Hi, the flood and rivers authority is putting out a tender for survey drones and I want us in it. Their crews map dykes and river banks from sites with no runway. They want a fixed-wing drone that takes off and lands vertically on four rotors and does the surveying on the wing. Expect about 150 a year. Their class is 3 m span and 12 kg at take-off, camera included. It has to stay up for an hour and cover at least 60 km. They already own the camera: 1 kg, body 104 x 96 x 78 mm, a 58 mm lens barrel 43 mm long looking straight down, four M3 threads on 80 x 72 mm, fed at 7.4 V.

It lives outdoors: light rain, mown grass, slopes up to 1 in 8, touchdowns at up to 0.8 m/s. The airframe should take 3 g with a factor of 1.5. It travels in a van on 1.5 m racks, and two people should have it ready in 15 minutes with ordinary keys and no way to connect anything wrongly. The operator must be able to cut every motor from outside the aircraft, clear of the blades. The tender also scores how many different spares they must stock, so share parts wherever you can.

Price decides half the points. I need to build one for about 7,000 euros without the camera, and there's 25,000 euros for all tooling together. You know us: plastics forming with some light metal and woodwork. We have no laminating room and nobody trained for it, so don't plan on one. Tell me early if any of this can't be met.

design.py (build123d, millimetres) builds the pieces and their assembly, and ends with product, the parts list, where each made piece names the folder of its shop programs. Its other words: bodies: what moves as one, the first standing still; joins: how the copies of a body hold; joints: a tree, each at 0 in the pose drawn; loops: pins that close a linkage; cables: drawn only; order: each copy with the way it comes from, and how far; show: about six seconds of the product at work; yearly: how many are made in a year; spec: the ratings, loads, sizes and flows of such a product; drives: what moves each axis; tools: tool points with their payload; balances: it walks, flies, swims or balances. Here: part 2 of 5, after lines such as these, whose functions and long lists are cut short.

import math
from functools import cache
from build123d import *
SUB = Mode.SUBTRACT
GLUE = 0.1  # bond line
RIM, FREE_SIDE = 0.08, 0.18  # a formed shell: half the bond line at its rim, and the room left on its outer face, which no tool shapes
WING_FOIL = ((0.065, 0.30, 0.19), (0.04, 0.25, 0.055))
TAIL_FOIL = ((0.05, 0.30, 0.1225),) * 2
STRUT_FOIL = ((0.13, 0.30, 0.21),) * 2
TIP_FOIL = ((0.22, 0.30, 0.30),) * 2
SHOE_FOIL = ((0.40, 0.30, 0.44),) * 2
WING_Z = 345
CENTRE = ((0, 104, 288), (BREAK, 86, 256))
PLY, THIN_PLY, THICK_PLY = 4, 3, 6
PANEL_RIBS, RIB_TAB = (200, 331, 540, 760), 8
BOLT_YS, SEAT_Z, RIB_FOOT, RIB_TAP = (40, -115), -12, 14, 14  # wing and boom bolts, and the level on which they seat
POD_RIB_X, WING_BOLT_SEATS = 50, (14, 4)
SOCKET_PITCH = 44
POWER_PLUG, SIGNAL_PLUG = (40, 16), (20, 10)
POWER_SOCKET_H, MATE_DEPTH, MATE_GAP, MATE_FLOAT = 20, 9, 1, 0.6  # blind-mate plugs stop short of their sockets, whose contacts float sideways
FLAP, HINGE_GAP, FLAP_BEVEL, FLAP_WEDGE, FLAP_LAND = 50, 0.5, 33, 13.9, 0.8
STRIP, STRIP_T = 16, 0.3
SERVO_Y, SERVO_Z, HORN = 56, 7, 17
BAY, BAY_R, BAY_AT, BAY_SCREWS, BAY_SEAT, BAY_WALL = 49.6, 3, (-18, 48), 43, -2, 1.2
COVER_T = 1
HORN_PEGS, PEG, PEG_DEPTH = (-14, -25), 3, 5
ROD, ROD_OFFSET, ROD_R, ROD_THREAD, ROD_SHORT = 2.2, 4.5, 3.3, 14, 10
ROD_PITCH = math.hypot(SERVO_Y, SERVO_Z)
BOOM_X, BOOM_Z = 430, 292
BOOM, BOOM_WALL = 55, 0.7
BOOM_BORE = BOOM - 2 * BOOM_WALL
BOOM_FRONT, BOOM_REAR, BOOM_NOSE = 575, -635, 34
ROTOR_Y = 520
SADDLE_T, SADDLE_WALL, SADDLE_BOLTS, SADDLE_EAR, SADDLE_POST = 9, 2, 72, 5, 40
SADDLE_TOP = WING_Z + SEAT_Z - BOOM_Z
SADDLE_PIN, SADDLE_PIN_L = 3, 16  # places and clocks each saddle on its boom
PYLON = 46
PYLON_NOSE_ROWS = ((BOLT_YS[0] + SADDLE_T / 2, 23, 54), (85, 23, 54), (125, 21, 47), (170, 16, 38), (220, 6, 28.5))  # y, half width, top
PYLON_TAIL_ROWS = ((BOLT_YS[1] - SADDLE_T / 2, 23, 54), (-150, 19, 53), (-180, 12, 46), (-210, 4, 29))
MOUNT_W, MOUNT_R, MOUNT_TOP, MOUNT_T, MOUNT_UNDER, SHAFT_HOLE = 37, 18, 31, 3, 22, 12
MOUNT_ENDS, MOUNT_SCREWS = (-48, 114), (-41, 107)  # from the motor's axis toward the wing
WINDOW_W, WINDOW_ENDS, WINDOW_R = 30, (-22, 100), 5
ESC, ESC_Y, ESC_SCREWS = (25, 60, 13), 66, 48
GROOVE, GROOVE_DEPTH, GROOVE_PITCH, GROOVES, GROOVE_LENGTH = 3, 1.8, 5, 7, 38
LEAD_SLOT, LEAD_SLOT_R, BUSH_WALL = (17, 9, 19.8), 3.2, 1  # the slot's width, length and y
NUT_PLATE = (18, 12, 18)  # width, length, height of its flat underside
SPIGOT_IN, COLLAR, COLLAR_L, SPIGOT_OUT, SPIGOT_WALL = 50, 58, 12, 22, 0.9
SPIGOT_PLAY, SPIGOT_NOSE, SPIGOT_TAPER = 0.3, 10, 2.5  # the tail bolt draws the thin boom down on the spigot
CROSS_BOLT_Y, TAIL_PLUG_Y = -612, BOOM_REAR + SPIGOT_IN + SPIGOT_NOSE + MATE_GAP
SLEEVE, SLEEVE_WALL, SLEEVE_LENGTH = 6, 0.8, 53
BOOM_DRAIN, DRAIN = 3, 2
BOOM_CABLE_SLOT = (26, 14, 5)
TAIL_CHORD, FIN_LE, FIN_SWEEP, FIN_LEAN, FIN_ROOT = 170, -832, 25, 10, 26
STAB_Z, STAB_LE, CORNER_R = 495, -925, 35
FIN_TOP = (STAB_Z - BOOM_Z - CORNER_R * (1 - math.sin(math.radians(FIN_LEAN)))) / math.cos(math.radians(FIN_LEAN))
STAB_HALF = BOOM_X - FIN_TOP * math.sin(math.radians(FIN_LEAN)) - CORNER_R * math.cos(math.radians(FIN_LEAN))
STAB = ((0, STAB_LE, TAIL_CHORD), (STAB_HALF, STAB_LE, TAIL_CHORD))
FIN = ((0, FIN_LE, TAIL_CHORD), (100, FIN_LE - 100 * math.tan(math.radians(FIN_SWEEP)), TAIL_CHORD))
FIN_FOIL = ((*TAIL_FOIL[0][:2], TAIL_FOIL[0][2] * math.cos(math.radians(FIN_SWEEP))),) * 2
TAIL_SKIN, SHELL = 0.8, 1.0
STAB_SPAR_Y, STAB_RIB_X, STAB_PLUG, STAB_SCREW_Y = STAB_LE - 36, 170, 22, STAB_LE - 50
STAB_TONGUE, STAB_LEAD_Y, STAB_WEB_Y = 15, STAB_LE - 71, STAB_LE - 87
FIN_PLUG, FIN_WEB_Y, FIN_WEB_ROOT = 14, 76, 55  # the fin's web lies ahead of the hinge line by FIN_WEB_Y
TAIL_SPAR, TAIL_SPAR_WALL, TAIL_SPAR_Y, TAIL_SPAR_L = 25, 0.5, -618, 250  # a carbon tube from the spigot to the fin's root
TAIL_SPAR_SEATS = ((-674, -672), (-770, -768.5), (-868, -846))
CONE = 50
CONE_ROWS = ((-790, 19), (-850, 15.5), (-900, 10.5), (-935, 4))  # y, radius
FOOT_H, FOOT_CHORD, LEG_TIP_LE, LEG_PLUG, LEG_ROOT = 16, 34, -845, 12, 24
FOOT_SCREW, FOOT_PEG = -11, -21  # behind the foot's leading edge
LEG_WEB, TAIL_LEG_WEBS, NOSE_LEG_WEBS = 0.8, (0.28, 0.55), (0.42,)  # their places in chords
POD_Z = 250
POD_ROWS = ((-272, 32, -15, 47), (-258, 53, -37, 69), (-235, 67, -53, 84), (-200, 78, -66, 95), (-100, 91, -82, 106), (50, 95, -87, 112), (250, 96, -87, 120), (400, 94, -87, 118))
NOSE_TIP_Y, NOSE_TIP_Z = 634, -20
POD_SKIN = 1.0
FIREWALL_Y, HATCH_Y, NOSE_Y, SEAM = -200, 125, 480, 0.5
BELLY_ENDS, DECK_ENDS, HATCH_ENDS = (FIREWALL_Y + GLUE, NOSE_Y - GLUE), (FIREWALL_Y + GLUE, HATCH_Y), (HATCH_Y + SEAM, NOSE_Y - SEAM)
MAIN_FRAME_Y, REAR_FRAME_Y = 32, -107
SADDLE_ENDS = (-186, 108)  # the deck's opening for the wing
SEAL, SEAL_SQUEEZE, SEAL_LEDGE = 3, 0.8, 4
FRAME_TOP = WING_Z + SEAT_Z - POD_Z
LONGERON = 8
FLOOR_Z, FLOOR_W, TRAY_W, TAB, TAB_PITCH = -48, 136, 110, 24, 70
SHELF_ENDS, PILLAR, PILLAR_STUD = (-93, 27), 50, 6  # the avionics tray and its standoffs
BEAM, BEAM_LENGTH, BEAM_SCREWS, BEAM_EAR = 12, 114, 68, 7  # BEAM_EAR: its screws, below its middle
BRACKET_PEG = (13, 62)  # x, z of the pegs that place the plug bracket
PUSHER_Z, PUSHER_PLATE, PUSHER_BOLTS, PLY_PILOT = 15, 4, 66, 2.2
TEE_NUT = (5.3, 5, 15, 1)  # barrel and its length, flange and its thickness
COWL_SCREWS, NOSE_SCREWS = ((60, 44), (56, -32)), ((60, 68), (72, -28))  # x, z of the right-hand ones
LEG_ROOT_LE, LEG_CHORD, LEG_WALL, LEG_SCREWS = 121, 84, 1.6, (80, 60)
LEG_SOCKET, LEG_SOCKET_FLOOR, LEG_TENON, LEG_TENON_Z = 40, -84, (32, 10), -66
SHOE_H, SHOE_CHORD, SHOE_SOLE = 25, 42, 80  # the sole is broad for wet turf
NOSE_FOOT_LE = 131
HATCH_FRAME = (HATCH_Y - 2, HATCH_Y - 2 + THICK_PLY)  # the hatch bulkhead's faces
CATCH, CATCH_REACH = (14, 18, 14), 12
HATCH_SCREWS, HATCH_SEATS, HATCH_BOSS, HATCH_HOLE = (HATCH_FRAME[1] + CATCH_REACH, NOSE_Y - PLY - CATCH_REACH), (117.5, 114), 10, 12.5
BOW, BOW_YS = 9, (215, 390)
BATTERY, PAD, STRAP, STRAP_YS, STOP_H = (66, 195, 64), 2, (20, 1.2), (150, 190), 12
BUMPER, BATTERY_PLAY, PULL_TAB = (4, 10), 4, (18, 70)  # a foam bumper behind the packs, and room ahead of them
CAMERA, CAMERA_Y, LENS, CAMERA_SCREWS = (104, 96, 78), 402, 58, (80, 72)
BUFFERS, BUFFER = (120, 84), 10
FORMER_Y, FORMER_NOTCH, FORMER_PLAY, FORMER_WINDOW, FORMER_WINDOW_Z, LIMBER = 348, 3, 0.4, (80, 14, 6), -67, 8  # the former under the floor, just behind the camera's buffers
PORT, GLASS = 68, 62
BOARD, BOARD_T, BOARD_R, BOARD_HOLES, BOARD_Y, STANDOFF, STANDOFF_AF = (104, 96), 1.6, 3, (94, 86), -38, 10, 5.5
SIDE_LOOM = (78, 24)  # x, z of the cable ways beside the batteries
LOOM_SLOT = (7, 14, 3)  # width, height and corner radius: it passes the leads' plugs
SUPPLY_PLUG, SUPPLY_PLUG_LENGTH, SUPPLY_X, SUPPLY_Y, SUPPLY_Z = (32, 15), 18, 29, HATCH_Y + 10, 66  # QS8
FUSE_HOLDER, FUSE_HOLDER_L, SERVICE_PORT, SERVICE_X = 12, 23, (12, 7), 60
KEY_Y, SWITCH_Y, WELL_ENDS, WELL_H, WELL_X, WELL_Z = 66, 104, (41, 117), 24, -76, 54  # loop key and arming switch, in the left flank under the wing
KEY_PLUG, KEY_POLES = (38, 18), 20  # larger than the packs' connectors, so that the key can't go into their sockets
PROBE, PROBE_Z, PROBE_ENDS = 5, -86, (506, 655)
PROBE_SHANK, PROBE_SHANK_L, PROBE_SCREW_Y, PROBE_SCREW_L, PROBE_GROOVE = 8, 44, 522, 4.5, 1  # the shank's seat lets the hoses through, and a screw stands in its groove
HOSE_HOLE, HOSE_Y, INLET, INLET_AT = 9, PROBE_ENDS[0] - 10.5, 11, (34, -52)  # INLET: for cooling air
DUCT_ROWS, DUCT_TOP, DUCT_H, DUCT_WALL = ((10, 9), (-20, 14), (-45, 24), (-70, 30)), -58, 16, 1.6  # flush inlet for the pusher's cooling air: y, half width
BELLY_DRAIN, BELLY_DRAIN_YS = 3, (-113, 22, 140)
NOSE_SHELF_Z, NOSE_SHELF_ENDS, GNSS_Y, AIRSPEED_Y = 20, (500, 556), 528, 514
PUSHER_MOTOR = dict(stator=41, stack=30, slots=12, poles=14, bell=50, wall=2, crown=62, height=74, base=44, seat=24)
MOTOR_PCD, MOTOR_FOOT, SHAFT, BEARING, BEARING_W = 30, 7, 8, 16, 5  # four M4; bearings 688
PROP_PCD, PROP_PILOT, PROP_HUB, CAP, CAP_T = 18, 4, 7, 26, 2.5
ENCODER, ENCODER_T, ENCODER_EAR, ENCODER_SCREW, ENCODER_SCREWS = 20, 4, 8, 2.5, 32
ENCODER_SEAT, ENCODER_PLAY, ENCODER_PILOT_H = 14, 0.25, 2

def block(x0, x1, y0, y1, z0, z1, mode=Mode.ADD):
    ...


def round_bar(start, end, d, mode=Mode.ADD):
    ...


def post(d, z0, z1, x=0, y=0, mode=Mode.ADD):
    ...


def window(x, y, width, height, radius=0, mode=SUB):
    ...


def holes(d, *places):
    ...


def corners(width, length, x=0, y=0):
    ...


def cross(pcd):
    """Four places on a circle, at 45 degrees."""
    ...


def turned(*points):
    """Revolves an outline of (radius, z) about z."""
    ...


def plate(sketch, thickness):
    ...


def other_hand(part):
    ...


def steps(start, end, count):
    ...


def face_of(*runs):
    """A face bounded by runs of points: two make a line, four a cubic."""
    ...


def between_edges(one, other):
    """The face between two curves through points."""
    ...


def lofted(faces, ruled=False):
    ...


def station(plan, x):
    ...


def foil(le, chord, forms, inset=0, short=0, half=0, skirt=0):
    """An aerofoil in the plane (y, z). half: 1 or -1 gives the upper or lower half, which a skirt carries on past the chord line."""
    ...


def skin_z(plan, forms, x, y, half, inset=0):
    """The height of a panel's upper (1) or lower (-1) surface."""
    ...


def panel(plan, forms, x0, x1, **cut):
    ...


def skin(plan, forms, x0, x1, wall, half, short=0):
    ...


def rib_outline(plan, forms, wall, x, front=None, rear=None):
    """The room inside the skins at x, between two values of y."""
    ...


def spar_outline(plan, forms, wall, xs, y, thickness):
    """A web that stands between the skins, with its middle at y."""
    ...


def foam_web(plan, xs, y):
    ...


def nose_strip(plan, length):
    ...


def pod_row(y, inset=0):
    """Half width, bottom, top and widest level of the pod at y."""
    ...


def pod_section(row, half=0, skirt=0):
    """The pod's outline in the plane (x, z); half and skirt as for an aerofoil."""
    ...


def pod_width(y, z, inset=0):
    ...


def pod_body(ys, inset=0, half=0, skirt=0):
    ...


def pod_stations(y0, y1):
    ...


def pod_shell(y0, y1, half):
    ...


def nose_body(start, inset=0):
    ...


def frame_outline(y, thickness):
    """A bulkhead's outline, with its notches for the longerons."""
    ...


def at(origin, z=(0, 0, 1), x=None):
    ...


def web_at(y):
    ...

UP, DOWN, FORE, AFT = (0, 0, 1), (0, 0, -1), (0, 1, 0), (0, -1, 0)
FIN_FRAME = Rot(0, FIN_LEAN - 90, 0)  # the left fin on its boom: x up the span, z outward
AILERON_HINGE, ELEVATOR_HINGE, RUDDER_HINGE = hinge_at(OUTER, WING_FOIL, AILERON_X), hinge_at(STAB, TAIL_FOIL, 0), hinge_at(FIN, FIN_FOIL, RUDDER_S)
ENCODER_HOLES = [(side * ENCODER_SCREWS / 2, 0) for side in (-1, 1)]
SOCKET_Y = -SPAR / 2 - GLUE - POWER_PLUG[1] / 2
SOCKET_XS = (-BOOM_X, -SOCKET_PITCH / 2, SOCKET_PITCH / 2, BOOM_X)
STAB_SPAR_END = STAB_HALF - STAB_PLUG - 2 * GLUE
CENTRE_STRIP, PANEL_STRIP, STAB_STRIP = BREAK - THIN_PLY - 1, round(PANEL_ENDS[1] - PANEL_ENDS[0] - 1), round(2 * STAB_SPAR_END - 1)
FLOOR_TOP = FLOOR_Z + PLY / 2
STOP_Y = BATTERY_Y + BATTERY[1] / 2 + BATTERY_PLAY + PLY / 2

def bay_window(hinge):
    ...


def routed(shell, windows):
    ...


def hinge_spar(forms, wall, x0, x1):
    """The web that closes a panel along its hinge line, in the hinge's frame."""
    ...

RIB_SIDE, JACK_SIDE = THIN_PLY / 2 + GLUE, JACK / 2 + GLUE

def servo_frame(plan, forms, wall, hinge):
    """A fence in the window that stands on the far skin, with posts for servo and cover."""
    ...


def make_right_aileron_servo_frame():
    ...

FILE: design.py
def make_left_aileron_servo_frame():
    return other_hand(make_right_aileron_servo_frame())


def make_elevator_servo_frame():
    return servo_frame(STAB, TAIL_FOIL, TAIL_SKIN, ELEVATOR_HINGE)


@cache
def make_left_rudder_servo_frame():
    return servo_frame(FIN, FIN_FOIL, SHELL, RUDDER_HINGE)


def make_right_rudder_servo_frame():
    return other_hand(make_left_rudder_servo_frame())


def make_servo_cover():
    with BuildSketch() as cover:
        window(*BAY_AT, BAY, BAY, BAY_R, Mode.ADD)
        window(0, SERVO_Y - 2, 4.4, 23, 2)
        holes(2.4, *corners(BAY_SCREWS, BAY_SCREWS, *BAY_AT))
    return plate(cover.sketch, COVER_T)


def make_pushrod():
    end = ROD_SHORT - ROD_PITCH
    with BuildPart() as rod:
        with BuildLine():
            FilletPolyline((-ROD_OFFSET, 0), (ROD_OFFSET, 0), (ROD_OFFSET, end + ROD_THREAD), radius=ROD_R)
        with BuildSketch(Plane.YZ.offset(-ROD_OFFSET)):
            Circle(ROD / 2)
        sweep()
        round_bar((ROD_OFFSET, end, 0), (ROD_OFFSET, end + ROD_THREAD, 0), 2.5)
    return rod.part


# ---------------------------------------------------------------- booms


def boom_windows():
    """What is milled out of the boom's top."""
    with BuildSketch() as cut:
        for end in (-1, 1):
            window(0, end * (ROTOR_Y - sum(WINDOW_ENDS) / 2), WINDOW_W, WINDOW_ENDS[1] - WINDOW_ENDS[0], WINDOW_R, Mode.ADD)
        window(0, SOCKET_Y, *BOOM_CABLE_SLOT, Mode.ADD)
    return cut.sketch


BOOM_SCREW_YS = [end * (ROTOR_Y - y) for end in (-1, 1) for y in MOUNT_SCREWS]


def make_boom():
    with BuildPart() as boom:
        round_bar((0, BOOM_REAR, 0), (0, BOOM_FRONT, 0), BOOM)
        round_bar((0, BOOM_REAR, 0), (0, BOOM_FRONT, 0), BOOM_BORE, SUB)
        extrude(boom_windows(), BOOM, dir=UP, mode=SUB)
        for y in BOOM_SCREW_YS:
            post(5.5, 0, BOOM, y=y, mode=SUB)
        for y in BOLT_YS:
            post(SADDLE_PIN + GLUE, 0, BOOM, y=y, mode=SUB)
        post(4.5, -BOOM, BOOM, y=CROSS_BOLT_Y, mode=SUB)
        for end in (-1, 1):
            post(BOOM_DRAIN, -BOOM, 0, y=end * ROTOR_Y, mode=SUB)
    return boom.part


def saddle_outline():
    under = SADDLE_TOP - SADDLE_EAR
    with BuildSketch() as outline:
        Circle(BOOM / 2 + GLUE + SADDLE_WALL)
        window(0, under / 2, SADDLE_POST, under, mode=Mode.ADD)
        window(0, SADDLE_TOP - SADDLE_EAR / 2, SADDLE_BOLTS + 14, SADDLE_EAR, 1, Mode.ADD)
        fillet([v for v in outline.vertices() if abs(abs(v.X) - SADDLE_POST / 2) < 0.01], 5)
        Circle(BOOM / 2 + GLUE, mode=SUB)
        window(0, under - 2.5, SADDLE_POST - 10, 5, 2.4)
    return outline.sketch


def make_saddle():
    with BuildPart() as saddle:
        add(plate(saddle_outline(), SADDLE_T))
        for side in (-1, 1):
            round_bar((side * SADDLE_BOLTS / 2, SADDLE_TOP - SADDLE_EAR, 0), (side * SADDLE_BOLTS / 2, SADDLE_TOP, 0), 5.5, SUB)
        round_bar((0, 0, 0), (0, SADDLE_TOP, 0), SADDLE_PIN + GLUE, SUB)
    return saddle.part


def nut_plate_outline():
    width, _, under = NUT_PLATE
    with BuildSketch() as outline:
        Circle(BOOM_BORE / 2)
        window(0, under + 10, width, 20, 1.5, Mode.INTERSECT)
    return outline.sketch


def make_nut_plate():
    with BuildPart() as nut:
        add(plate(nut_plate_outline(), NUT_PLATE[1]))
        round_bar((0, 0, 0), (0, BOOM, 0), 5, SUB)
    return nut.part


def make_motor_mount():
    """Closes the boom's window; the motor stands on it, and the speed controller hangs under its fins."""
    with BuildPart() as mount:
        with BuildSketch():
            window(0, sum(MOUNT_ENDS) / 2, MOUNT_W, MOUNT_ENDS[1] - MOUNT_ENDS[0], MOUNT_R, Mode.ADD)
        extrude(amount=MOUNT_TOP)
        block(-BOOM, BOOM, -BOOM, 200, 0, MOUNT_UNDER, SUB)
        round_bar((0, -BOOM, 0), (0, 200, 0), BOOM, SUB)
        with BuildSketch():
            window(0, sum(WINDOW_ENDS) / 2, WINDOW_W, WINDOW_ENDS[1] - WINDOW_ENDS[0], WINDOW_R, Mode.ADD)
        extrude(amount=MOUNT_TOP - MOUNT_T, mode=SUB)
        with BuildSketch(Plane.XY.offset(MOUNT_TOP)):
            with Locations((0, ESC_Y)), GridLocations(GROOVE_PITCH, 1, GROOVES, 1):
                SlotOverall(GROOVE_LENGTH, GROOVE, rotation=90)
        extrude(amount=-GROOVE_DEPTH, mode=SUB)
        with BuildSketch():
            window(0, LEAD_SLOT[2], *LEAD_SLOT[:2], LEAD_SLOT_R, Mode.ADD)
            Circle(SHAFT_HOLE / 2)
            for d, places in ((4.5, cross(MOTOR_PCD)), (5.5, [(0, y) for y in MOUNT_SCREWS]), (3.4, [(0, ESC_Y + end * ESC_SCREWS / 2) for end in (-1, 1)])):
                with Locations(*places):
                    Circle(d / 2)
        extrude(amount=MOUNT_TOP, mode=SUB)
    return mount.part


def make_lead_bush():
    """Lines the slot through which the motor's leads pass; it is filled with silicone round them."""
    width, length, _ = LEAD_SLOT
    with BuildPart() as bush:
        for grow, z0, z1, mode in ((-GLUE, 0, MOUNT_T - 0.2, Mode.ADD), (0.7, -BUSH_WALL, 0, Mode.ADD), (-GLUE - BUSH_WALL, -BUSH_WALL, MOUNT_T, SUB)):
            with BuildSketch(Plane.XY.offset(z0)) as outline:
                RectangleRounded(width + 2 * grow, length + 2 * grow, LEAD_SLOT_R + grow)
            extrude(outline.sketch, z1 - z0, mode=mode)
    return bush.part


def make_propeller_cap():
    with BuildPart() as cap:
        turned((PROP_PILOT / 2 + 0.25, 0), (CAP / 2, 0), (CAP / 2, CAP_T - 0.5), (CAP / 2 - 0.5, CAP_T), (PROP_PILOT / 2 + 0.25, CAP_T))
        for side in (-1, 1):
            post(3.4, 0, CAP_T, side * PROP_PCD / 2, mode=SUB)
    return cap.part


def make_boom_nose():
    r, spigot = BOOM / 2, BOOM_BORE / 2 - GLUE
    with BuildPart() as nose:
        with BuildSketch(Plane.XZ):
            Ellipse(r, BOOM_NOSE)
            Ellipse(r - SHELL, BOOM_NOSE - SHELL, mode=SUB)
            window(r / 2, BOOM_NOSE / 2, r, BOOM_NOSE, mode=Mode.INTERSECT)
            Polygon((r - 2 * SHELL, 1.5), (r - 2 * SHELL, -7), (spigot - 0.4, -7), (spigot, -6), (spigot, 3), align=None)
        revolve(axis=Axis.Z)
        post(3, 0, BOOM_NOSE, y=r - 5, mode=SUB)  # drain
    return nose.part


def under_wing():
    """All that lies above the wing's lower face, in the boom's frame."""
    section = foil(*station(CENTRE, BOOM_X - PYLON / 2), WING_FOIL, inset=-0.3, half=-1, skirt=30)
    return Solid.extrude(Pos(-BOOM, 0, WING_Z - BOOM_Z) * Plane.YZ.location * section, (2 * BOOM, 0, 0))


def make_pylon():
    """Fills the room between the saddles and carries the boom's plug; its lip lines the boom's cable slot."""
    front, rear = BOLT_YS[0] - SADDLE_T / 2 - 0.2, BOLT_YS[1] + SADDLE_T / 2 + 0.2
    shelf, (width, length, radius) = SADDLE_TOP - 12, BOOM_CABLE_SLOT
    with BuildPart() as pylon:
        block(-PYLON / 2, PYLON / 2, rear, front, 10, 60)
        for y0, y1 in ((rear + SHELL, SOCKET_Y - POWER_PLUG[1] / 2 - 2), (SOCKET_Y + POWER_PLUG[1] / 2 + 2, front - SHELL)):
            block(SHELL - PYLON / 2, PYLON / 2 - SHELL, y0, y1, 0, 60, SUB)
        with BuildSketch(Plane.XY.offset(shelf)):
            window(0, SOCKET_Y, POWER_PLUG[0] + 2 * GLUE, POWER_PLUG[1] + 2 * GLUE, mode=Mode.ADD)
        extrude(amount=40, mode=SUB)
        round_bar((0, -200, 0), (0, 100, 0), BOOM + 2 * GLUE, SUB)
        for inset, mode in ((2 * GLUE, Mode.ADD), (2 * GLUE + BUSH_WALL, SUB)):
            with BuildSketch(Plane.XY.offset(shelf)) as lip:
                window(0, SOCKET_Y, width - 2 * inset, length - 2 * inset, radius - inset, Mode.ADD)
            extrude(lip.sketch, -7, mode=mode)
        add(under_wing(), mode=SUB)
    return pylon.part


def pylon_end(rows):
    section = lambda y, half, top: Plane.XZ.offset(-y) * face_of(((-half, 0), (half, 0)), ((half, 0), (half, top - 20)), ((half, top - 20), (half, top + 20 / 3), (-half, top + 20 / 3), (-half, top - 20)), ((-half, top - 20), (-half, 0)))
    outward = math.copysign(0.2, rows[0][0])
    with BuildPart() as fairing:
        add(lofted([section(y + outward, half, top) for y, half, top in rows]))
        with BuildPart(mode=SUB):
            add(lofted([section(y - outward, half - 1.1, top - 1.1) for y, half, top in rows]))
            add(Pos(0, 0, -SHELL) * under_wing(), mode=SUB)
        round_bar((0, -300, 0), (0, 300, 0), BOOM + 2 * GLUE, SUB)
        add(under_wing(), mode=SUB)
    return fairing.part


def make_pylon_nose():
    return pylon_end(PYLON_NOSE_ROWS)


def make_pylon_tail():
    return pylon_end(PYLON_TAIL_ROWS)


def plug_collar(y0, y1):
    """The seat of a signal plug or socket on the boom's axis."""
    for wall, mode in ((GLUE + SHELL, Mode.ADD), (GLUE, SUB)):
        half, high = SIGNAL_PLUG[0] / 2 + wall, SIGNAL_PLUG[1] / 2 + wall
        block(-half, half, y0, y1, -high, high, mode)


def make_tail_socket_carrier():
    """Its notch straddles the rearmost nut plate, which stops and clocks it."""
    d, stop = BOOM_BORE - 3 * GLUE, MOUNT_SCREWS[0] - ROTOR_Y - NUT_PLATE[1] / 2 - GLUE
    with BuildPart() as carrier:
        round_bar((0, TAIL_PLUG_Y, 0), (0, stop + 4, 0), d)
        round_bar((0, TAIL_PLUG_Y + SHELL, 0), (0, stop + 4, 0), d - 2 * SHELL, SUB)
        block(-NUT_PLATE[0] / 2 - GLUE, NUT_PLATE[0] / 2 + GLUE, stop, stop + 4, 0, BOOM, SUB)
        plug_collar(TAIL_PLUG_Y, stop)
        for z in (-16, 16):
            round_bar((0, TAIL_PLUG_Y, z), (0, stop, z), 12, SUB)
    return carrier.part


# ---------------------------------------------------------------- tail

SPIGOT, SPIGOT_TAIL = BOOM_BORE - SPIGOT_PLAY, CONE - 2 * SHELL - 2 * GLUE


def make_tail_spigot():
    """z runs forward from the boom's end."""
    front, rear, back = SPIGOT / 2, SPIGOT_TAIL / 2, -COLLAR_L - SPIGOT_OUT
    with BuildPart() as spigot:
        turned((front - SPIGOT_WALL, SPIGOT_IN), (front - 0.3, SPIGOT_IN), (front, SPIGOT_IN - 1), (front, 0), (COLLAR / 2 - 0.5, 0), (COLLAR / 2, -0.5),
               (COLLAR / 2, 3 - COLLAR_L), (CONE / 2 + 1, -COLLAR_L), (rear, -COLLAR_L), (rear, back + 1), (rear - 0.3, back), (rear - SPIGOT_WALL, back),
               (rear - SPIGOT_WALL, 1.5 - COLLAR_L), (front - SPIGOT_WALL, 4.5 - COLLAR_L))
        round_bar((0, -BOOM, CROSS_BOLT_Y - BOOM_REAR), (0, BOOM, CROSS_BOLT_Y - BOOM_REAR), SLEEVE + GLUE, SUB)
    return spigot.part


def make_crush_sleeve():
    """Lies across the spigot, so that the tail bolt can be tightened."""
    with BuildPart() as sleeve:
        Cylinder(SLEEVE / 2, SLEEVE_LENGTH)
        Cylinder(SLEEVE / 2 - SLEEVE_WALL, SLEEVE_LENGTH, mode=SUB)
    return sleeve.part


def make_tail_plug_carrier():
    """The spigot's tapered nose: it holds the plug and the tail spar's front end, and the crush sleeve clocks it."""
    end, nose, heel = BOOM_REAR + SPIGOT_IN, TAIL_PLUG_Y - MATE_GAP, TAIL_SPAR_Y - 10
    rim, pilot, seat = SPIGOT / 2 - 0.3, SPIGOT / 2 - SPIGOT_WALL - GLUE, TAIL_SPAR / 2 + GLUE
    with BuildPart() as carrier:
        with BuildSketch():
            Polygon((0, nose), (0, nose - SHELL), (seat, nose - SHELL), (seat, heel), (pilot - 0.5, heel), (pilot, heel + 0.5), (pilot, heel + 1.5), (seat + SHELL, heel + 1.5), (seat + SHELL, nose - SHELL),
                    (rim - SPIGOT_TAPER - SHELL, nose - SHELL), (pilot - SHELL, end), (pilot - SHELL, end - 6), (pilot, end - 6), (pilot, end), (rim, end), (rim - SPIGOT_TAPER, nose), align=None)
        revolve(axis=Axis.Y)
        plug_collar(nose - 8, nose)
        post(SLEEVE + 2 * GLUE, -BOOM, BOOM, y=CROSS_BOLT_Y, mode=SUB)
        round_bar((-BOOM, end - 18, 0), (BOOM, end - 18, 0), 18, SUB)
        for x, z in cross(seat + pilot + SHELL):
            round_bar((x, heel, z), (x, heel + 1.5, z), 8, SUB)
    return carrier.part


def make_tail_spar():
    return ring(TAIL_SPAR - 2 * TAIL_SPAR_WALL, TAIL_SPAR, TAIL_SPAR_L)


def level(z, le, chord, forms, **cut):
    """A leg's section at height z."""
    return Plane((0, 0, z), x_dir=FORE, z_dir=UP) * foil(le, chord, forms, **cut)


def foot_holes(le, z):
    post(1.7, z - 1, z + 9, y=le + FOOT_SCREW, mode=SUB)
    post(4.2, z - 1, z + LEG_PLUG + 1, y=le + FOOT_PEG, mode=SUB)
    round_bar((-FOOT_CHORD, le + FOOT_PEG, z + 5.5), (FOOT_CHORD, le + FOOT_PEG, z + 5.5), DRAIN, SUB)  # drains the leg just over the foot's peg


def between(a, b, share):
    return tuple(between(u, v, share) if isinstance(u, tuple) else u + (v - u) * share for u, v in zip(a, b))


FIN_SHORT = (FLAP + HINGE_GAP) / math.cos(math.radians(FIN_SWEEP))
LEG_ROWS = ((FOOT_H - BOOM_Z, LEG_TIP_LE, FOOT_CHORD, TIP_FOIL), (0, FIN_LE, TAIL_CHORD, FIN_FOIL))


def fin_body(s0, s1, inset=0):
    """The fixed part of the left fin, in its own frame."""
    return panel(FIN, FIN_FOIL, s0, s1, inset=inset, short=FIN_SHORT + inset * 1.1)


def leg_section(row, inset=0):
    return level(*row, inset=inset, short=0.06 * row[2] * inset / SHELL)


def leg_body(z0, z1, inset=0):
    """A tail leg between two levels, in the boom's frame."""
    with BuildPart() as body:
        add(lofted([leg_section(row, inset) for row in LEG_ROWS], ruled=True))
        post(3 * TAIL_CHORD, z0, z1, y=LEG_TIP_LE, mode=Mode.INTERSECT)
    return body.part


def leg_webs(rows, shares, z0, z1):
    """Webs between two levels that keep a leg's flanks from buckling; its cells stay open to each other at both ends."""
    def edge(z, share, side):
        _, le, chord, _ = between(*rows, (z - rows[0][0]) / (rows[1][0] - rows[0][0]))
        return le - share * chord + side * LEG_WEB / 2, z

    with BuildPart() as webs:
        with BuildSketch(Plane.YZ):
            for share in shares:
                Polygon(edge(z0, share, -1), edge(z0, share, 1), edge(z1, share, 1), edge(z1, share, -1), align=None)
        extrude(amount=FOOT_CHORD, both=True)
    return webs.part


def make_tail_leg():
    tip = LEG_ROWS[0][0]
    with BuildPart() as leg:
        add(leg_body(tip, -LEG_ROOT))
        with BuildPart(mode=SUB):
            add(leg_body(tip + LEG_PLUG, 0, SHELL))
            add(leg_webs(LEG_ROWS, TAIL_LEG_WEBS, tip + 4 * LEG_PLUG, -LEG_ROOT - FIN_PLUG - 1), mode=SUB)
        foot_holes(LEG_TIP_LE, tip)
    return leg.part


@cache
def make_left_tail_cone():
    """The boom's tapering end, with the roots and tenons of leg and fin, and three seats for the tail spar."""
    front = BOOM_REAR - COLLAR_L
    stub = lambda s, **cut: FIN_FRAME * Plane.YZ.offset(s).location * foil(*station(FIN, s), FIN_FOIL, **cut)

    def cone(inset, rows):
        with BuildPart() as body:
            with BuildSketch():
                with BuildLine():
                    seat = (CONE / 2 - inset, front - SPIGOT_OUT - 2)
                    Spline(seat, *[(r - inset, y) for y, r in rows])
                    Polyline(seat, (seat[0], front + inset), (0, front + inset), (0, rows[-1][0]), (rows[-1][1] - inset, rows[-1][0]))
                make_face()
            revolve(axis=Axis.Y)
        return Rot(0, 90, 0) * body.part

    with BuildPart() as piece:
        add(lofted([*map(leg_section, LEG_ROWS), stub(FIN_ROOT)], ruled=True))
        split(bisect_by=Plane.XY.offset(-LEG_ROOT))
        add(cone(0, CONE_ROWS))
        add(FIN_FRAME * fin_body(FIN_ROOT - 1, FIN_ROOT + FIN_PLUG, SHELL + GLUE))
        add(leg_body(-LEG_ROOT - FIN_PLUG, 1 - LEG_ROOT, SHELL + GLUE))
        with BuildPart(mode=SUB):
            add(lofted([*[leg_section(row, SHELL) for row in LEG_ROWS], stub(FIN_ROOT - 2, inset=SHELL, short=0.06 * TAIL_CHORD)], ruled=True))
            split(bisect_by=Plane.XY.offset(2 - LEG_ROOT))
        add(cone(SHELL, CONE_ROWS[:-1]), mode=SUB)
        add(FIN_FRAME * fin_body(FIN_ROOT - 4, FIN_ROOT + FIN_PLUG + 1, 2 * SHELL + GLUE), mode=SUB)
        add(leg_body(-LEG_ROOT - FIN_PLUG - 1, 4 - LEG_ROOT, 2 * SHELL + GLUE), mode=SUB)
        with BuildPart():
            for rear, ahead in TAIL_SPAR_SEATS:
                round_bar((0, rear, 0), (0, ahead, 0), CONE + 2)
            add(cone(SHELL / 4, CONE_ROWS), mode=Mode.INTERSECT)
            round_bar((0, TAIL_SPAR_Y, 0), (0, TAIL_SPAR_Y - TAIL_SPAR_L, 0), TAIL_SPAR + 2 * GLUE, SUB)
    return piece.part


def make_right_tail_cone():
    return other_hand(make_left_tail_cone())


@cache
def make_left_fin():
    with BuildPart() as fin:
        add(fin_body(FIN_ROOT, FIN_TOP))
        add(fin_body(FIN_ROOT - 1, FIN_TOP + 1, SHELL), mode=SUB)
        with BuildPart():
            with Locations(RUDDER_HINGE * Pos(0, FIN_WEB_Y, 0)):
                Box(3 * FIN_TOP, SHELL, BAY)
            add(fin_body(FIN_WEB_ROOT, FIN_TOP - FIN_PLUG - 1, SHELL / 2), mode=Mode.INTERSECT)
        extrude(bay_window(RUDDER_HINGE), 20, dir=DOWN, mode=SUB)
    return fin.part


def make_right_fin():
    return other_hand(make_left_fin())


@cache
def make_left_tail_corner():
    """Turns the fin into the stabiliser, with a tenon in each; the stabiliser's has an end rib and a socket for its spar. In the boom's frame."""
    start = (*station(FIN, FIN_TOP), FIN_FOIL, FIN_SHORT)
    end = (STAB_LE, TAIL_CHORD, TAIL_FOIL, FLAP + HINGE_GAP)

    def corner(inset):
        sections = []
        for share in steps(0, 1, 5):
            le, chord, forms, short = between(start, end, share * (2 - share))
            place = FIN_FRAME * Pos(FIN_TOP, 0, -CORNER_R) * Rot(0, share * (90 - FIN_LEAN), 0) * Pos(0, 0, CORNER_R) * Plane.YZ.location
            sections.append(place * foil(le, chord, forms, inset, short + inset * 1.1))
        return lofted(sections)

    stab = Pos(BOOM_X, 0, STAB_Z - BOOM_Z)
    tenon = lambda inset, x0, x1: stab * panel(STAB, TAIL_FOIL, x0 - STAB_HALF, x1 - STAB_HALF, inset=TAIL_SKIN + GLUE + inset, short=FLAP + HINGE_GAP + THIN_PLY + GLUE + inset)
    screw_x, screw_z = BOOM_X - STAB_HALF + STAB_PLUG / 2, STAB_Z - BOOM_Z
    depth = skin_z(STAB, TAIL_FOIL, 0, STAB_SCREW_Y, 1, TAIL_SKIN + GLUE + SHELL / 2)
    with BuildPart() as piece:
        add(corner(0))
        add(corner(SHELL + 0.4), mode=SUB)
        add(FIN_FRAME * fin_body(FIN_TOP - FIN_PLUG, FIN_TOP + 1.5, SHELL + GLUE))
        add(FIN_FRAME * fin_body(FIN_TOP - FIN_PLUG - 1, FIN_TOP + 2, 2 * SHELL + GLUE), mode=SUB)
        add(tenon(0, -1.5, STAB_PLUG))
        with BuildPart(mode=SUB):
            add(tenon(SHELL, -2, STAB_PLUG - SHELL))
            with Locations((screw_x, STAB_SPAR_Y, screw_z)):
                Box(STAB_PLUG + 3, PLY + 3, 2 * STAB_TONGUE, mode=SUB)
        with Locations((screw_x, STAB_SPAR_Y, screw_z)):
            Box(STAB_PLUG + 3, PLY + 2 * GLUE, STAB_TONGUE + 2 * GLUE, mode=SUB)
        round_bar((screw_x, STAB_LEAD_Y, screw_z), (screw_x + STAB_PLUG, STAB_LEAD_Y, screw_z), 10, SUB)
        post(8, screw_z - depth, screw_z + depth, screw_x, STAB_SCREW_Y)
        post(2.3, screw_z - 15, screw_z + 4, screw_x, STAB_SCREW_Y, SUB)
    return piece.part


def make_right_tail_corner():
    return other_hand(make_left_tail_corner())


STAB_SCREW_X = STAB_HALF - STAB_PLUG / 2


def stab_windows():
    with BuildSketch() as cut:
        add(bay_window(ELEVATOR_HINGE))
        with Locations((-STAB_SCREW_X, STAB_SCREW_Y), (STAB_SCREW_X, STAB_SCREW_Y)):
            Circle(3.4 / 2)
    return cut.sketch


def make_stabiliser_upper_skin():
    return skin(STAB, TAIL_FOIL, 0.2 - STAB_HALF, STAB_HALF - 0.2, TAIL_SKIN, 1, FLAP + HINGE_GAP)


def make_stabiliser_lower_skin():
    return routed(skin(STAB, TAIL_FOIL, 0.2 - STAB_HALF, STAB_HALF - 0.2, TAIL_SKIN, -1, FLAP + HINGE_GAP), stab_windows())


def make_stabiliser_spar():
    with BuildSketch() as spar:
        add(spar_outline(STAB, TAIL_FOIL, TAIL_SKIN, (-STAB_SPAR_END, STAB_SPAR_END), STAB_SPAR_Y, PLY))
        Rectangle(2 * STAB_HALF, STAB_TONGUE)
        chamfer([v for v in spar.vertices() if abs(v.X) > STAB_HALF - 1], 1)
        with GridLocations(STAB_RIB_X / 3, 1, 10, 1):
            SlotOverall(42, 8, mode=SUB)  # lighter along the neutral line
        for side in (-1, 1):
            window(side * STAB_RIB_X, 0, THIN_PLY + 2 * GLUE, RIB_TAB + 2 * GLUE)
    return plate(spar.sketch, PLY)


def make_elevator_spar():
    return hinge_spar(TAIL_FOIL, TAIL_SKIN, 0.2 - STAB_HALF, STAB_HALF - 0.2)


def make_stabiliser_rib():
    front, rear = STAB_SPAR_Y - PLY / 2 - GLUE, ELEVATOR_HINGE.position.Y + HINGE_GAP + THIN_PLY + GLUE
    with BuildSketch() as rib:
        add(rib_outline(STAB, TAIL_FOIL, TAIL_SKIN, 0, front, rear))
        window(front, 0, 2 * PLY, RIB_TAB, mode=Mode.ADD)
        window((front + rear) / 2 + 4, 0, front - rear - 26, 9, 4)
    return plate(rib.sketch, THIN_PLY)


def make_stabiliser_nose_strip():
    return nose_strip(STAB, STAB_STRIP)


def make_stabiliser_inner_web():
    return foam_web(STAB, (BAY / 2 - BAY_AT[0] + 1, STAB_RIB_X - RIB_SIDE), STAB_WEB_Y)


def make_stabiliser_outer_web():
    return foam_web(STAB, (STAB_RIB_X + RIB_SIDE, STAB_SPAR_END), STAB_WEB_Y)

def foot(height, sections):
    """z = 0 is the face that meets the leg; the leading edge lies at y = 0."""
    with BuildPart() as rubber:
        add(lofted(sections))
        with Locations((0, FOOT_PEG, 2)):
            Cone(2, 1.8, 4)
        post(2.4, -height, 0, y=FOOT_SCREW, mode=SUB)
        with Locations((0, FOOT_SCREW, -height)):
            Cone(2.25 + (height - 3) / 52, 2.25, height - 3, align=(Align.CENTER, Align.CENTER, Align.MIN), mode=SUB)
    return rubber.part


def make_foot():
    return foot(FOOT_H, [level(0, 0, FOOT_CHORD, TIP_FOIL), level(-FOOT_H * 0.7, -1.5, FOOT_CHORD - 6, TIP_FOIL), level(-FOOT_H, -4.5, FOOT_CHORD - 13, TIP_FOIL)])


def make_nose_foot():
    """45 Shore A."""
    return foot(SHOE_H, [level(0, 0, SHOE_CHORD, SHOE_FOIL), level(-SHOE_H, (SHOE_SOLE - SHOE_CHORD) / 2, SHOE_SOLE, SHOE_FOIL)])


# ---------------------------------------------------------------- pod

TRAY_UNDER = FLOOR_Z - PLY / 2
LEG_TOP = TRAY_UNDER - 4
BEAM_Z = FRAME_TOP - BEAM / 2
PROBE_SCREW_Z = PROBE_Z - PROBE_SHANK / 2 + PROBE_GROOVE - PROBE_SCREW_L


def duct_plan(grow=0, rear=DUCT_ROWS[-1][0]):
    edge = [(half + grow, y + grow * (k == 0)) for k, (y, half) in enumerate(DUCT_ROWS)]
    lip, half = DUCT_ROWS[-1]
    with BuildSketch() as plan:
        add(between_edges(edge, [(-x, y) for x, y in edge]))
        if rear < lip:
            window(0, (lip + rear) / 2, 2 * (half + grow), lip - rear, mode=Mode.ADD)
        else:
            fillet(plan.vertices(), 3.5)
    return plan.sketch


def belly_windows():
    with BuildSketch() as cut:
        add(Rot(0, 0, 90) * foil(LEG_ROOT_LE + 1, LEG_CHORD + 2, STRUT_FOIL, inset=-0.5, short=4))
        with Locations((0, LEG_ROOT_LE - LEG_CHORD + 2)):
            Circle(4.5)
        with Locations((0, CAMERA_Y)):
            Circle(PORT / 2)
        add(duct_plan())
    return cut.sketch


def make_belly():
    with BuildPart() as belly:
        add(routed(pod_shell(*BELLY_ENDS, -1), belly_windows()))
        for y in BELLY_DRAIN_YS:
            post(BELLY_DRAIN, -POD_Z, 0, y=y, mode=SUB)
    return belly.part


def make_cooling_duct():
    """A ramp over the belly's inlet: it leads the air through the rear bulkhead to the pusher's controller and motor."""
    front, rear = DUCT_ROWS[0][0], REAR_FRAME_Y + PLY / 2 + GLUE
    start, stations = pod_row(front, POD_SKIN)[1], pod_stations(rear - 10, front + 15)

    def ramp(wall):
        with BuildPart() as wedge:
            extrude(duct_plan(wall, rear), POD_Z, dir=DOWN)
            split(bisect_by=Plane((0, rear, DUCT_TOP + wall), z_dir=(0, start - DUCT_TOP, rear - front)))
        return wedge.part

    with BuildPart() as duct:
        extrude(Pos(0, 0, DUCT_TOP) * duct_plan(5, rear), POD_Z, dir=DOWN)
        add(pod_body(stations, POD_SKIN + GLUE + DUCT_WALL, -1), mode=SUB)
        add(ramp(DUCT_WALL))
        add(ramp(0), mode=SUB)
        add(pod_body(stations, POD_SKIN + GLUE, -1), mode=Mode.INTERSECT)
    return duct.part


def deck_opening(inset=0):
    """The opening in which the wing lies: its edge stays just under the wing's lower skin."""
    le, chord = station(CENTRE, 0)
    ys = (SADDLE_ENDS[0] + inset, -170, -145, -110, -70, -30, 10, 50, 85, SADDLE_ENDS[1] - inset)
    edge = [(pod_width(y, WING_Z - POD_Z - 1.2 + skin_z(CENTRE, WING_FOIL, 0, min(max(y, le - chord), le - 20), -1)) - inset, y) for y in ys]
    with BuildSketch() as cut:
        add(between_edges(edge, [(-x, y) for x, y in edge]))
        fillet(cut.vertices(), 4.5)
    return cut.sketch


def well_outline(grow=0):
    with BuildSketch(Plane.YZ.offset(WELL_X)) as outline:
        window(sum(WELL_ENDS) / 2, WELL_Z, WELL_ENDS[1] - WELL_ENDS[0] + 2 * grow, WELL_H + 2 * grow, 5 + grow, Mode.ADD)
    return outline.sketch


def make_deck():
    with BuildPart() as deck:
        add(routed(pod_shell(*DECK_ENDS, 1), deck_opening()))
        extrude(well_outline(), -30, mode=SUB)
    return deck.part


def make_wing_seal():
    """A sponge strip round the edge of the deck's opening, on which the wing and its fairing press."""
    stations = pod_stations(SADDLE_ENDS[0] - 10, SADDLE_ENDS[1] + 10)
    with BuildPart() as seal:
        extrude(deck_opening(GLUE) - deck_opening(SEAL), 150, dir=UP)
        add(pod_body(stations, -1.5, 1), mode=Mode.INTERSECT)
        add(pod_body(stations, 3, 1, skirt=8), mode=SUB)
        add(Pos(0, 0, WING_Z - POD_Z + SEAL_SQUEEZE) * panel(CENTRE, WING_FOIL, -80, 80, half=-1, skirt=8), mode=SUB)
    return seal.part


HATCH_SEAL_YS = (HATCH_FRAME[1] + PLY / 2, NOSE_Y - PLY - PLY / 2)


def hatch_arch(end, inset, depth):
    """An arch on the bulkhead inside the hatch's rear (0) or front (1) end."""
    width, _, top, _ = pod_row(HATCH_SEAL_YS[end], POD_SKIN - SEAL_SQUEEZE + inset)
    with BuildSketch() as arch:
        add(pod_section((width, 0, top, 0), 1))
        add(pod_section((width - depth, 0, top - depth, 0), 1), mode=SUB)
        window(0, 0, 3 * width, PLY + 2 * GLUE)
        window(0, HATCH_SEATS[end] - HATCH_BOSS - 10 + GLUE, CATCH[0] + 2 * GLUE, 20)
    return plate(arch.sketch, PLY)


def make_rear_hatch_seal():
    """Leads what enters the seam down to the longerons, where it runs out."""
    return hatch_arch(0, 0, SEAL)


def make_front_hatch_seal():
    return hatch_arch(1, 0, SEAL)


def make_rear_hatch_ledge():
    return hatch_arch(0, SEAL, SEAL_LEDGE)


def make_front_hatch_ledge():
    return hatch_arch(1, SEAL, SEAL_LEDGE)


def hatch_windows():
    with BuildSketch() as cut:
        with Locations(*[(0, y) for y in HATCH_SCREWS]):
            Circle(HATCH_HOLE / 2)
    return cut.sketch


def make_hatch():
    return routed(pod_shell(*HATCH_ENDS, 1), hatch_windows())


def hatch_boss(y, seat):
    with BuildPart() as boss:
        post(15, seat - HATCH_BOSS, seat, y=y)
        add(pod_body(steps(y - 20, y + 20, 4), POD_SKIN + GLUE, 1), mode=Mode.INTERSECT)
        post(12, seat - HATCH_BOSS, seat, y=y)
        post(4.5, seat - HATCH_BOSS, seat, y=y, mode=SUB)
    return boss.part


def make_rear_hatch_boss():
    return hatch_boss(HATCH_SCREWS[0], HATCH_SEATS[0])


def make_front_hatch_boss():
    return hatch_boss(HATCH_SCREWS[1], HATCH_SEATS[1])


def hatch_bow(y):
    """Keeps the hatch's flanks from spreading; its feet stand just over the longerons."""
    rows = [pod_row(y + side * THIN_PLY / 2, POD_SKIN + GLUE) for side in (-1, 1)]
    width, top = min(row[0] for row in rows), min(row[2] for row in rows)
    with BuildSketch() as bow:
        add(pod_section((width, 0, top, 0), 1))
        add(pod_section((width - BOW, 0, top - BOW, 0), 1), mode=SUB)
        window(0, 0, 3 * width, PLY + 6 * GLUE)
    return plate(bow.sketch, THIN_PLY)


def make_rear_hatch_bow():
    return hatch_bow(BOW_YS[0])


def make_front_hatch_bow():
    return hatch_bow(BOW_YS[1])


def make_hatch_catch():
    """Its screw stands on the origin; the bulkhead lies behind it."""
    width, length, height = CATCH
    with BuildPart() as catch:
        with BuildSketch(Plane.YZ):
            Polygon((-CATCH_REACH, 0), (-CATCH_REACH, -1.6 * height), (length - CATCH_REACH, -height * 0.7), (length - CATCH_REACH, 0), align=None)
        extrude(amount=width / 2, both=True)
        post(5, -9, 0, mode=SUB)
    return catch.part


def tab_slots(z):
    for side in (-1, 1):
        window(side * TAB_PITCH / 2, z, TAB + 2 * GLUE, PLY + 2 * GLUE)


def both_sides(places):
    return [(side * x, z) for x, z in places for side in (-1, 1)]


def make_firewall():
    with BuildSketch() as frame:
        add(frame_outline(FIREWALL_Y + THICK_PLY / 2, THICK_PLY))
        holes(44, (0, PUSHER_Z))
        holes(TEE_NUT[0] + 2 * GLUE, *[(x, PUSHER_Z + z) for x, z in cross(PUSHER_BOLTS)])
        holes(PLY_PILOT, *both_sides(COWL_SCREWS))
        for z in (-39, 68):
            window(0, z, 66, 28, 13)  # cooling air
        for side in (-1, 1):
            window(side * 47, 7, 26, 54, 12)
    return plate(frame.sketch, THICK_PLY)


def wing_frame(y):
    """A bulkhead under a wing beam, slotted for the trays."""
    with BuildSketch() as frame:
        add(frame_outline(y, PLY))
        window(0, FRAME_TOP + 25, 200, 50)
        holes(4.5, *both_sides([(BEAM_SCREWS / 2, BEAM_Z - BEAM_EAR)]))
        tab_slots(FLOOR_Z)
        for side in (-1, 1):
            window(side * 44, 42, 44, 32, 8)
            window(side * 46, -8, 56, 52, 8)
    return frame.sketch


PUSHER_ESC_Z = 22


def make_rear_bulkhead():
    with BuildSketch() as frame:
        add(wing_frame(REAR_FRAME_Y))
        window(0, DUCT_TOP - DUCT_H / 2, 2 * DUCT_ROWS[-1][1], DUCT_H, 4)
        holes(3.4, *[(0, PUSHER_ESC_Z + end * ESC_SCREWS / 2) for end in (-1, 1)])
    return plate(frame.sketch, PLY)


def leg_mortise():
    window(0, LEG_TENON_Z, LEG_TENON[0] + 2 * GLUE, LEG_TENON[1] + 2 * GLUE)


def make_main_bulkhead():
    with BuildSketch() as frame:
        add(wing_frame(MAIN_FRAME_Y))
        holes(PEG + 2 + 2 * GLUE, *both_sides([BRACKET_PEG]))
        holes(12, *both_sides([(pod_width(MAIN_FRAME_Y, FRAME_TOP, POD_SKIN), FRAME_TOP)]))  # room for the wing's seal
        window(0, -3, 18, 60, 8)
        leg_mortise()
    return plate(frame.sketch, PLY)


def make_hatch_bulkhead():
    """Its sill takes most of the nose leg's load."""
    with BuildSketch() as frame:
        add(frame_outline(sum(HATCH_FRAME) / 2, THICK_PLY))
        with BuildSketch(mode=SUB) as opening:
            window(0, TRAY_UNDER + 50, FLOOR_W + 2, 100, mode=Mode.ADD)
            fillet(opening.vertices().group_by(Axis.Y)[-1], 16)
        leg_mortise()
        for side in (-1, 1):
            window(side * SUPPLY_X, SUPPLY_Z, SUPPLY_PLUG[0] + 2 * GLUE, SUPPLY_PLUG[1] + 2 * GLUE)
            window(side * 31, 90, 40, 20, 9)
        window(SERVICE_X, SUPPLY_Z, SERVICE_PORT[0] + 2 * GLUE, SERVICE_PORT[1] + 2 * GLUE)
        holes(FUSE_HOLDER + 2 * GLUE, (0, SUPPLY_Z))
        for x, z in both_sides([SIDE_LOOM]):
            window(x, z, *LOOM_SLOT)
    return plate(frame.sketch, THICK_PLY)


def make_nose_bulkhead():
    with BuildSketch() as frame:
        add(frame_outline(NOSE_Y - PLY / 2, PLY))
        tab_slots(FLOOR_Z)
        window(0, 20, 126, 112, 34)
        window(0, -66, 60, 12, 5)
        holes(3.4, *both_sides(NOSE_SCREWS))
    return plate(frame.sketch, PLY)


def make_longeron():
    edge = [(pod_row(y, POD_SKIN + 2 * GLUE)[0], y) for y in pod_stations(FIREWALL_Y, NOSE_Y)]
    return plate(between_edges(edge, [(x - LONGERON, y) for x, y in edge]), PLY)


def tabs(y0, y1):
    for side in (-1, 1):
        window(side * TAB_PITCH / 2, (y0 + y1) / 2, TAB, abs(y1 - y0), mode=Mode.ADD)


def make_battery_tray():
    rear, front = MAIN_FRAME_Y + PLY / 2 + GLUE, NOSE_Y - PLY - GLUE
    with BuildSketch() as tray:
        window(0, (rear + front) / 2, FLOOR_W, front - rear, mode=Mode.ADD)
        tabs(MAIN_FRAME_Y + GLUE, rear)
        tabs(front, NOSE_Y)
        tab_slots(STOP_Y)
        for side in (-1, 1):
            for y in STRAP_YS:
                window(side * FLOOR_W / 2, y, FLOOR_W - 2 * BATTERY[0], STRAP[0] + 2)
            window(side * FLOOR_W / 2, FORMER_Y, 2 * FORMER_NOTCH, THIN_PLY + 2 * FORMER_PLAY)
            window(side * 39, 81, 36, 76, 10)
            for y, length in ((182, 96), (299, 102)):
                window(side * 32, y, 50, length, 10)
        window(0, CAMERA_Y + 5, BUFFERS[0] - 24, 96, 20)
        holes(4.5, *corners(*BUFFERS, 0, CAMERA_Y), *[(0, y) for y in LEG_SCREWS])
    with BuildPart() as floor:
        add(plate(tray.sketch, PLY))
        with Locations(*[(0, y, PLY / 2) for y in LEG_SCREWS]):
            CounterSinkHole(4.5 / 2, 9 / 2, counter_sink_angle=90)
    return floor.part


def make_floor_former():
    """Carries the floor on the belly, so that the lens stays off its window in a landing. Its ears stand in the floor's notches, and water passes under it to the drain."""
    with BuildSketch() as former:
        add(frame_outline(FORMER_Y, THIN_PLY))
        window(0, FLOOR_TOP + POD_Z / 2, 2 * FLOOR_W, POD_Z)
        window(0, FLOOR_TOP, FLOOR_W - 2 * (FORMER_NOTCH - FORMER_PLAY), 2 * PLY)
        window(0, FORMER_WINDOW_Z, *FORMER_WINDOW)
        holes(LIMBER, (0, pod_row(FORMER_Y, POD_SKIN)[1]))
    return plate(former.sketch, THIN_PLY)


def make_battery_stop():
    with BuildSketch() as stop:
        window(0, STOP_H / 2, TAB_PITCH + TAB + 10, STOP_H, 2, Mode.ADD)
        tabs(-PLY, 0)
    return plate(stop.sketch, PLY)


def make_battery_pad():
    with BuildSketch() as pad:
        RectangleRounded(2 * BATTERY[0] - 4, BATTERY[1] - 4, 4)
    return plate(pad.sketch, PAD)


def make_battery_bumper():
    """Low, so that a pack's upper edge stays clear of the bulkhead while it is tilted over the stop."""
    with BuildSketch() as bumper:
        window(0, PAD + BUMPER[1] / 2, 2 * BATTERY[0] - 4, BUMPER[1], 1, Mode.ADD)
    return plate(bumper.sketch, BUMPER[0])


def make_battery_tab():
    with BuildSketch() as tab:
        RectangleRounded(*PULL_TAB, 3)
    return plate(tab.sketch, STRIP_T)


def tray_openings(rear_length):
    holes(3.4, *corners(*BOARD_HOLES, 0, BOARD_Y))
    window(0, SOCKET_Y, 92, 30, 8)
    window(0, -68, 70, rear_length, 8)


def make_power_tray():
    rear, front = REAR_FRAME_Y + PLY / 2 + GLUE, MAIN_FRAME_Y - PLY / 2 - GLUE
    with BuildSketch() as tray:
        window(0, (rear + front) / 2, TRAY_W, front - rear, mode=Mode.ADD)
        tabs(REAR_FRAME_Y - PLY / 2, rear)
        tabs(front, MAIN_FRAME_Y - GLUE)
        tray_openings(50)
        window(0, 13, 70, 16, 7)
    return plate(tray.sketch, PLY)


def make_avionics_tray():
    """Stands on the power board's standoffs, and is tilted out through the wing's opening."""
    with BuildSketch() as tray:
        window(0, sum(SHELF_ENDS) / 2, TRAY_W, SHELF_ENDS[1] - SHELF_ENDS[0], 4, Mode.ADD)
        tray_openings(30)
    return plate(tray.sketch, THIN_PLY)


def make_camera_tray():
    with BuildSketch() as tray:
        RectangleRounded(BUFFERS[0] + 14, BUFFERS[1] + 16, 7)
        holes(LENS + 4, (0, 0))
        holes(4.5, *corners(*BUFFERS))
        holes(3.4, *corners(*CAMERA_SCREWS))
        for side in (-1, 1):
            window(side * 49, 0, 20, 50, 8)
    return plate(tray.sketch, THIN_PLY)


def beam_outline():
    """Two ears carry its screws well below the bulkhead's edge."""
    ear, bridge = 10, 4
    with BuildSketch() as outline:
        RectangleRounded(BEAM_LENGTH, BEAM, 1)
        window(0, -BEAM_EAR, BEAM_SCREWS + ear, ear + 2, 1.5, Mode.ADD)
        fillet([v for v in outline.vertices() if abs(v.Y + BEAM / 2) < 0.01 and abs(v.X) < POD_RIB_X], 3.2)
        window(0, -BEAM / 2 - bridge, BEAM_SCREWS - ear, 2 * BEAM, 4)
        holes(4, *both_sides([(BEAM_SCREWS / 2, -BEAM_EAR)]))
    return outline.sketch


def make_wing_beam():
    with BuildPart() as beam:
        add(plate(beam_outline(), BEAM))
        for side in (-1, 1):
            round_bar((side * POD_RIB_X, -BEAM, 0), (side * POD_RIB_X, BEAM, 0), 5, SUB)
    return beam.part


def make_plug_bracket():
    """Holds the pod's two plugs under the wing's sockets."""
    shelf, wall, half = FRAME_TOP - 12, MAIN_FRAME_Y - PLY / 2, SOCKET_PITCH / 2 + POWER_PLUG[0] / 2 + 2
    with BuildPart() as bracket:
        block(-half, half, SOCKET_Y - POWER_PLUG[1] / 2 - 2, SOCKET_Y + POWER_PLUG[1] / 2 + 2, shelf - 2, shelf + 6)
        block(-20, 20, SOCKET_Y, wall, shelf - 2, shelf)
        block(-20, 20, wall - 2, wall, shelf - 36, shelf)
        for x, z in both_sides([BRACKET_PEG]):
            round_bar((x, wall, z), (x, wall + PLY - 0.5, z), PEG + 2)
        with BuildSketch(Plane.YZ):
            Polygon((SOCKET_Y, shelf - 1), (wall - 1, shelf - 35), (wall - 1, shelf - 1), align=None)
        extrude(amount=1.2, both=True)
        for x in SOCKET_XS[1:3]:
            with Locations((x, SOCKET_Y, shelf)):
                Box(POWER_PLUG[0] + 2 * GLUE, POWER_PLUG[1] + 2 * GLUE, 10, align=(Align.CENTER, Align.CENTER, Align.MIN), mode=SUB)
                Box(POWER_PLUG[0] - 8, POWER_PLUG[1] - 3, 10, mode=SUB)
    return bracket.part


def make_pusher_mount():
    with BuildSketch() as spider:
        Circle(PUSHER_MOTOR["base"] / 2 + 1)
        for angle in (45, 135):
            SlotCenterToCenter(PUSHER_BOLTS, 13, rotation=angle)
        holes(ENCODER_SEAT, (0, 0))
        holes(4.5, *cross(MOTOR_PCD), *cross(PUSHER_BOLTS))
        holes(ENCODER_SCREW, *ENCODER_HOLES)
    return plate(spider.sketch, PUSHER_PLATE)


def flange(outer, inner, screws, ear):
    """A ring between two rows of the pod, with an ear for each screw."""
    with BuildSketch() as ring:
        add(pod_section(outer))
        with BuildSketch(mode=SUB):
            add(pod_section(inner))
            for x, z in both_sides(screws):
                SlotCenterPoint((1.2 * x, 1.2 * z), (x, z), ear, mode=SUB)
    return ring.sketch


def make_cowl():
    end = POD_ROWS[0][0]
    ys = (FIREWALL_Y, -214, -228, -241, -252, -261, -267, end)
    with BuildPart() as cowl:
        add(pod_body(ys))
        add(pod_body((FIREWALL_Y + 3, *ys[1:-1], end + SHELL), SHELL), mode=SUB)
        extrude(web_at(FIREWALL_Y) * flange(pod_row(FIREWALL_Y - 2, 0.1), pod_row(FIREWALL_Y, 5), COWL_SCREWS, 12), 2, dir=AFT)
        round_bar((0, end - 1, PUSHER_Z), (0, end + 5, PUSHER_Z), PUSHER_MOTOR["bell"] + 9, SUB)
        for x, z in both_sides(COWL_SCREWS):
            round_bar((x, FIREWALL_Y, z), (x, FIREWALL_Y - 2, z), 3.4, SUB)
            round_bar((x, FIREWALL_Y - 2, z), (x, end, z), 8, SUB)  # for the driver, and to let the cooling air out
    return cowl.part


def nose_room():
    return nose_body(NOSE_Y - 8, POD_SKIN)


def make_nose_cone():
    with BuildPart() as nose:
        add(nose_body(NOSE_Y + GLUE))
        add(nose_room(), mode=SUB)
        post(HOSE_HOLE, PROBE_Z, PROBE_Z + 15, y=HOSE_Y, mode=SUB)
        for x, z in both_sides([INLET_AT]):
            round_bar((x, GNSS_Y, z), (x, NOSE_TIP_Y, z), INLET, SUB)
    return nose.part


def make_nose_ring():
    with BuildSketch() as ring:
        add(flange(pod_row(NOSE_Y + THICK_PLY, POD_SKIN + GLUE), pod_row(NOSE_Y + THICK_PLY, 8), NOSE_SCREWS, 18))
        holes(PLY_PILOT, *both_sides(NOSE_SCREWS))
    return plate(ring.sketch, THICK_PLY)


def make_nose_shelf():
    """Carries the satellite receiver above and the airspeed sensor below."""
    edge = [(pod_width(y, NOSE_SHELF_Z, POD_SKIN + GLUE), y) for y in steps(*NOSE_SHELF_ENDS, 4)]
    with BuildSketch() as shelf:
        add(between_edges(edge, [(-x, y) for x, y in edge]))
        for side in (-1, 1):
            window(side * 48, GNSS_Y, 34, 38, 8)
    return plate(shelf.sketch, THIN_PLY)


def make_switch_well():
    """Seats the loop key's socket and the arming switch behind the deck's flank."""
    length, height = KEY_PLUG
    with BuildPart() as well:
        extrude(well_outline(4), -30)
        add(pod_body(pod_stations(WELL_ENDS[0] - 15, WELL_ENDS[1] + 15), POD_SKIN + GLUE + 1.2, 1), mode=SUB)
        extrude(Pos(2, 0, 0) * well_outline(1.2), -30)
        add(pod_body(pod_stations(WELL_ENDS[0] - 15, WELL_ENDS[1] + 15), POD_SKIN + GLUE, 1), mode=Mode.INTERSECT)
        extrude(well_outline(), -30, mode=SUB)
        for wall, mode in ((GLUE + 1.2, Mode.ADD), (GLUE, SUB)):
            block(WELL_X, WELL_X + 12, KEY_Y - length / 2 - wall, KEY_Y + length / 2 + wall, WELL_Z - height / 2 - wall, WELL_Z + height / 2 + wall, mode)
        for d, out, mode in ((16, PLY, Mode.ADD), (8.4, PLY, SUB), (12, 0, SUB)):
            round_bar((WELL_X - out, SWITCH_Y, WELL_Z), (WELL_X + 2, SWITCH_Y, WELL_Z), d, mode)
    return well.part


def make_probe_fairing():
    """Holds the pitot probe under the chin, covers its two hoses, and drains the nose."""
    middle = PROBE_ENDS[0] + 4
    with BuildPart() as fairing:
        with Locations(at((0, middle, PROBE_Z), FORE)):
            Cylinder(6.5, 48)
            with Locations((0, 0, 24 + 8)):
                Cone(6.5, PROBE_SHANK / 2 + 1, 16)
        with BuildSketch(Plane.XY.offset(PROBE_Z)):
            with Locations((0, middle)):
                SlotOverall(47, 12, rotation=90)
        extrude(amount=15)
        post(6, PROBE_SCREW_Z, PROBE_Z, y=PROBE_SCREW_Y)
        post(1.7, PROBE_SCREW_Z, PROBE_Z, y=PROBE_SCREW_Y, mode=SUB)
        add(nose_body(NOSE_Y, -FREE_SIDE), mode=SUB)
        round_bar((0, PROBE_ENDS[0] - 1, PROBE_Z), (0, PROBE_ENDS[1], PROBE_Z), PROBE_SHANK + 2 * GLUE, SUB)
        block(-3.5, 3.5, PROBE_ENDS[0] - 16.5, PROBE_ENDS[0], PROBE_Z - 3.5, PROBE_Z + 15, SUB)  # way for the hoses
        post(DRAIN, PROBE_Z - 10, PROBE_Z, y=HOSE_Y, mode=SUB)
    return fairing.part


def make_nose_leg():
    tip, root = (SHOE_H + 9 - POD_Z, NOSE_FOOT_LE, SHOE_CHORD, TIP_FOIL), (pod_row(LEG_ROOT_LE)[1] - 3, LEG_ROOT_LE, LEG_CHORD, STRUT_FOIL)
    sole, rib = SHOE_H - POD_Z, LEG_SOCKET_FLOOR
    with BuildPart() as leg:
        add(lofted([*[level(sole + z, NOSE_FOOT_LE, SHOE_CHORD, SHOE_FOIL) for z in (0, 1.5)], level(*tip), level(*root), level(LEG_TOP, *root[1:])], ruled=True))
        with BuildPart(mode=SUB):
            add(lofted([level(*row, inset=LEG_WALL, short=0.15 * row[2]) for row in (tip, root, (LEG_TOP - 10, *root[1:]))], ruled=True))
            post(200, sole, sole + LEG_PLUG, y=NOSE_FOOT_LE, mode=SUB)
            add(leg_webs((tip, root), NOSE_LEG_WEBS, sole + 3 * LEG_PLUG, rib + 1), mode=SUB)
            post(200, rib, rib + LEG_WALL, y=LEG_ROOT_LE, mode=SUB)  # a rib where the socket's mouth bears
        for y in LEG_SCREWS:
            post(5, rib - 1, LEG_TOP, y=y, mode=SUB)
        foot_holes(NOSE_FOOT_LE, sole)
    return leg.part
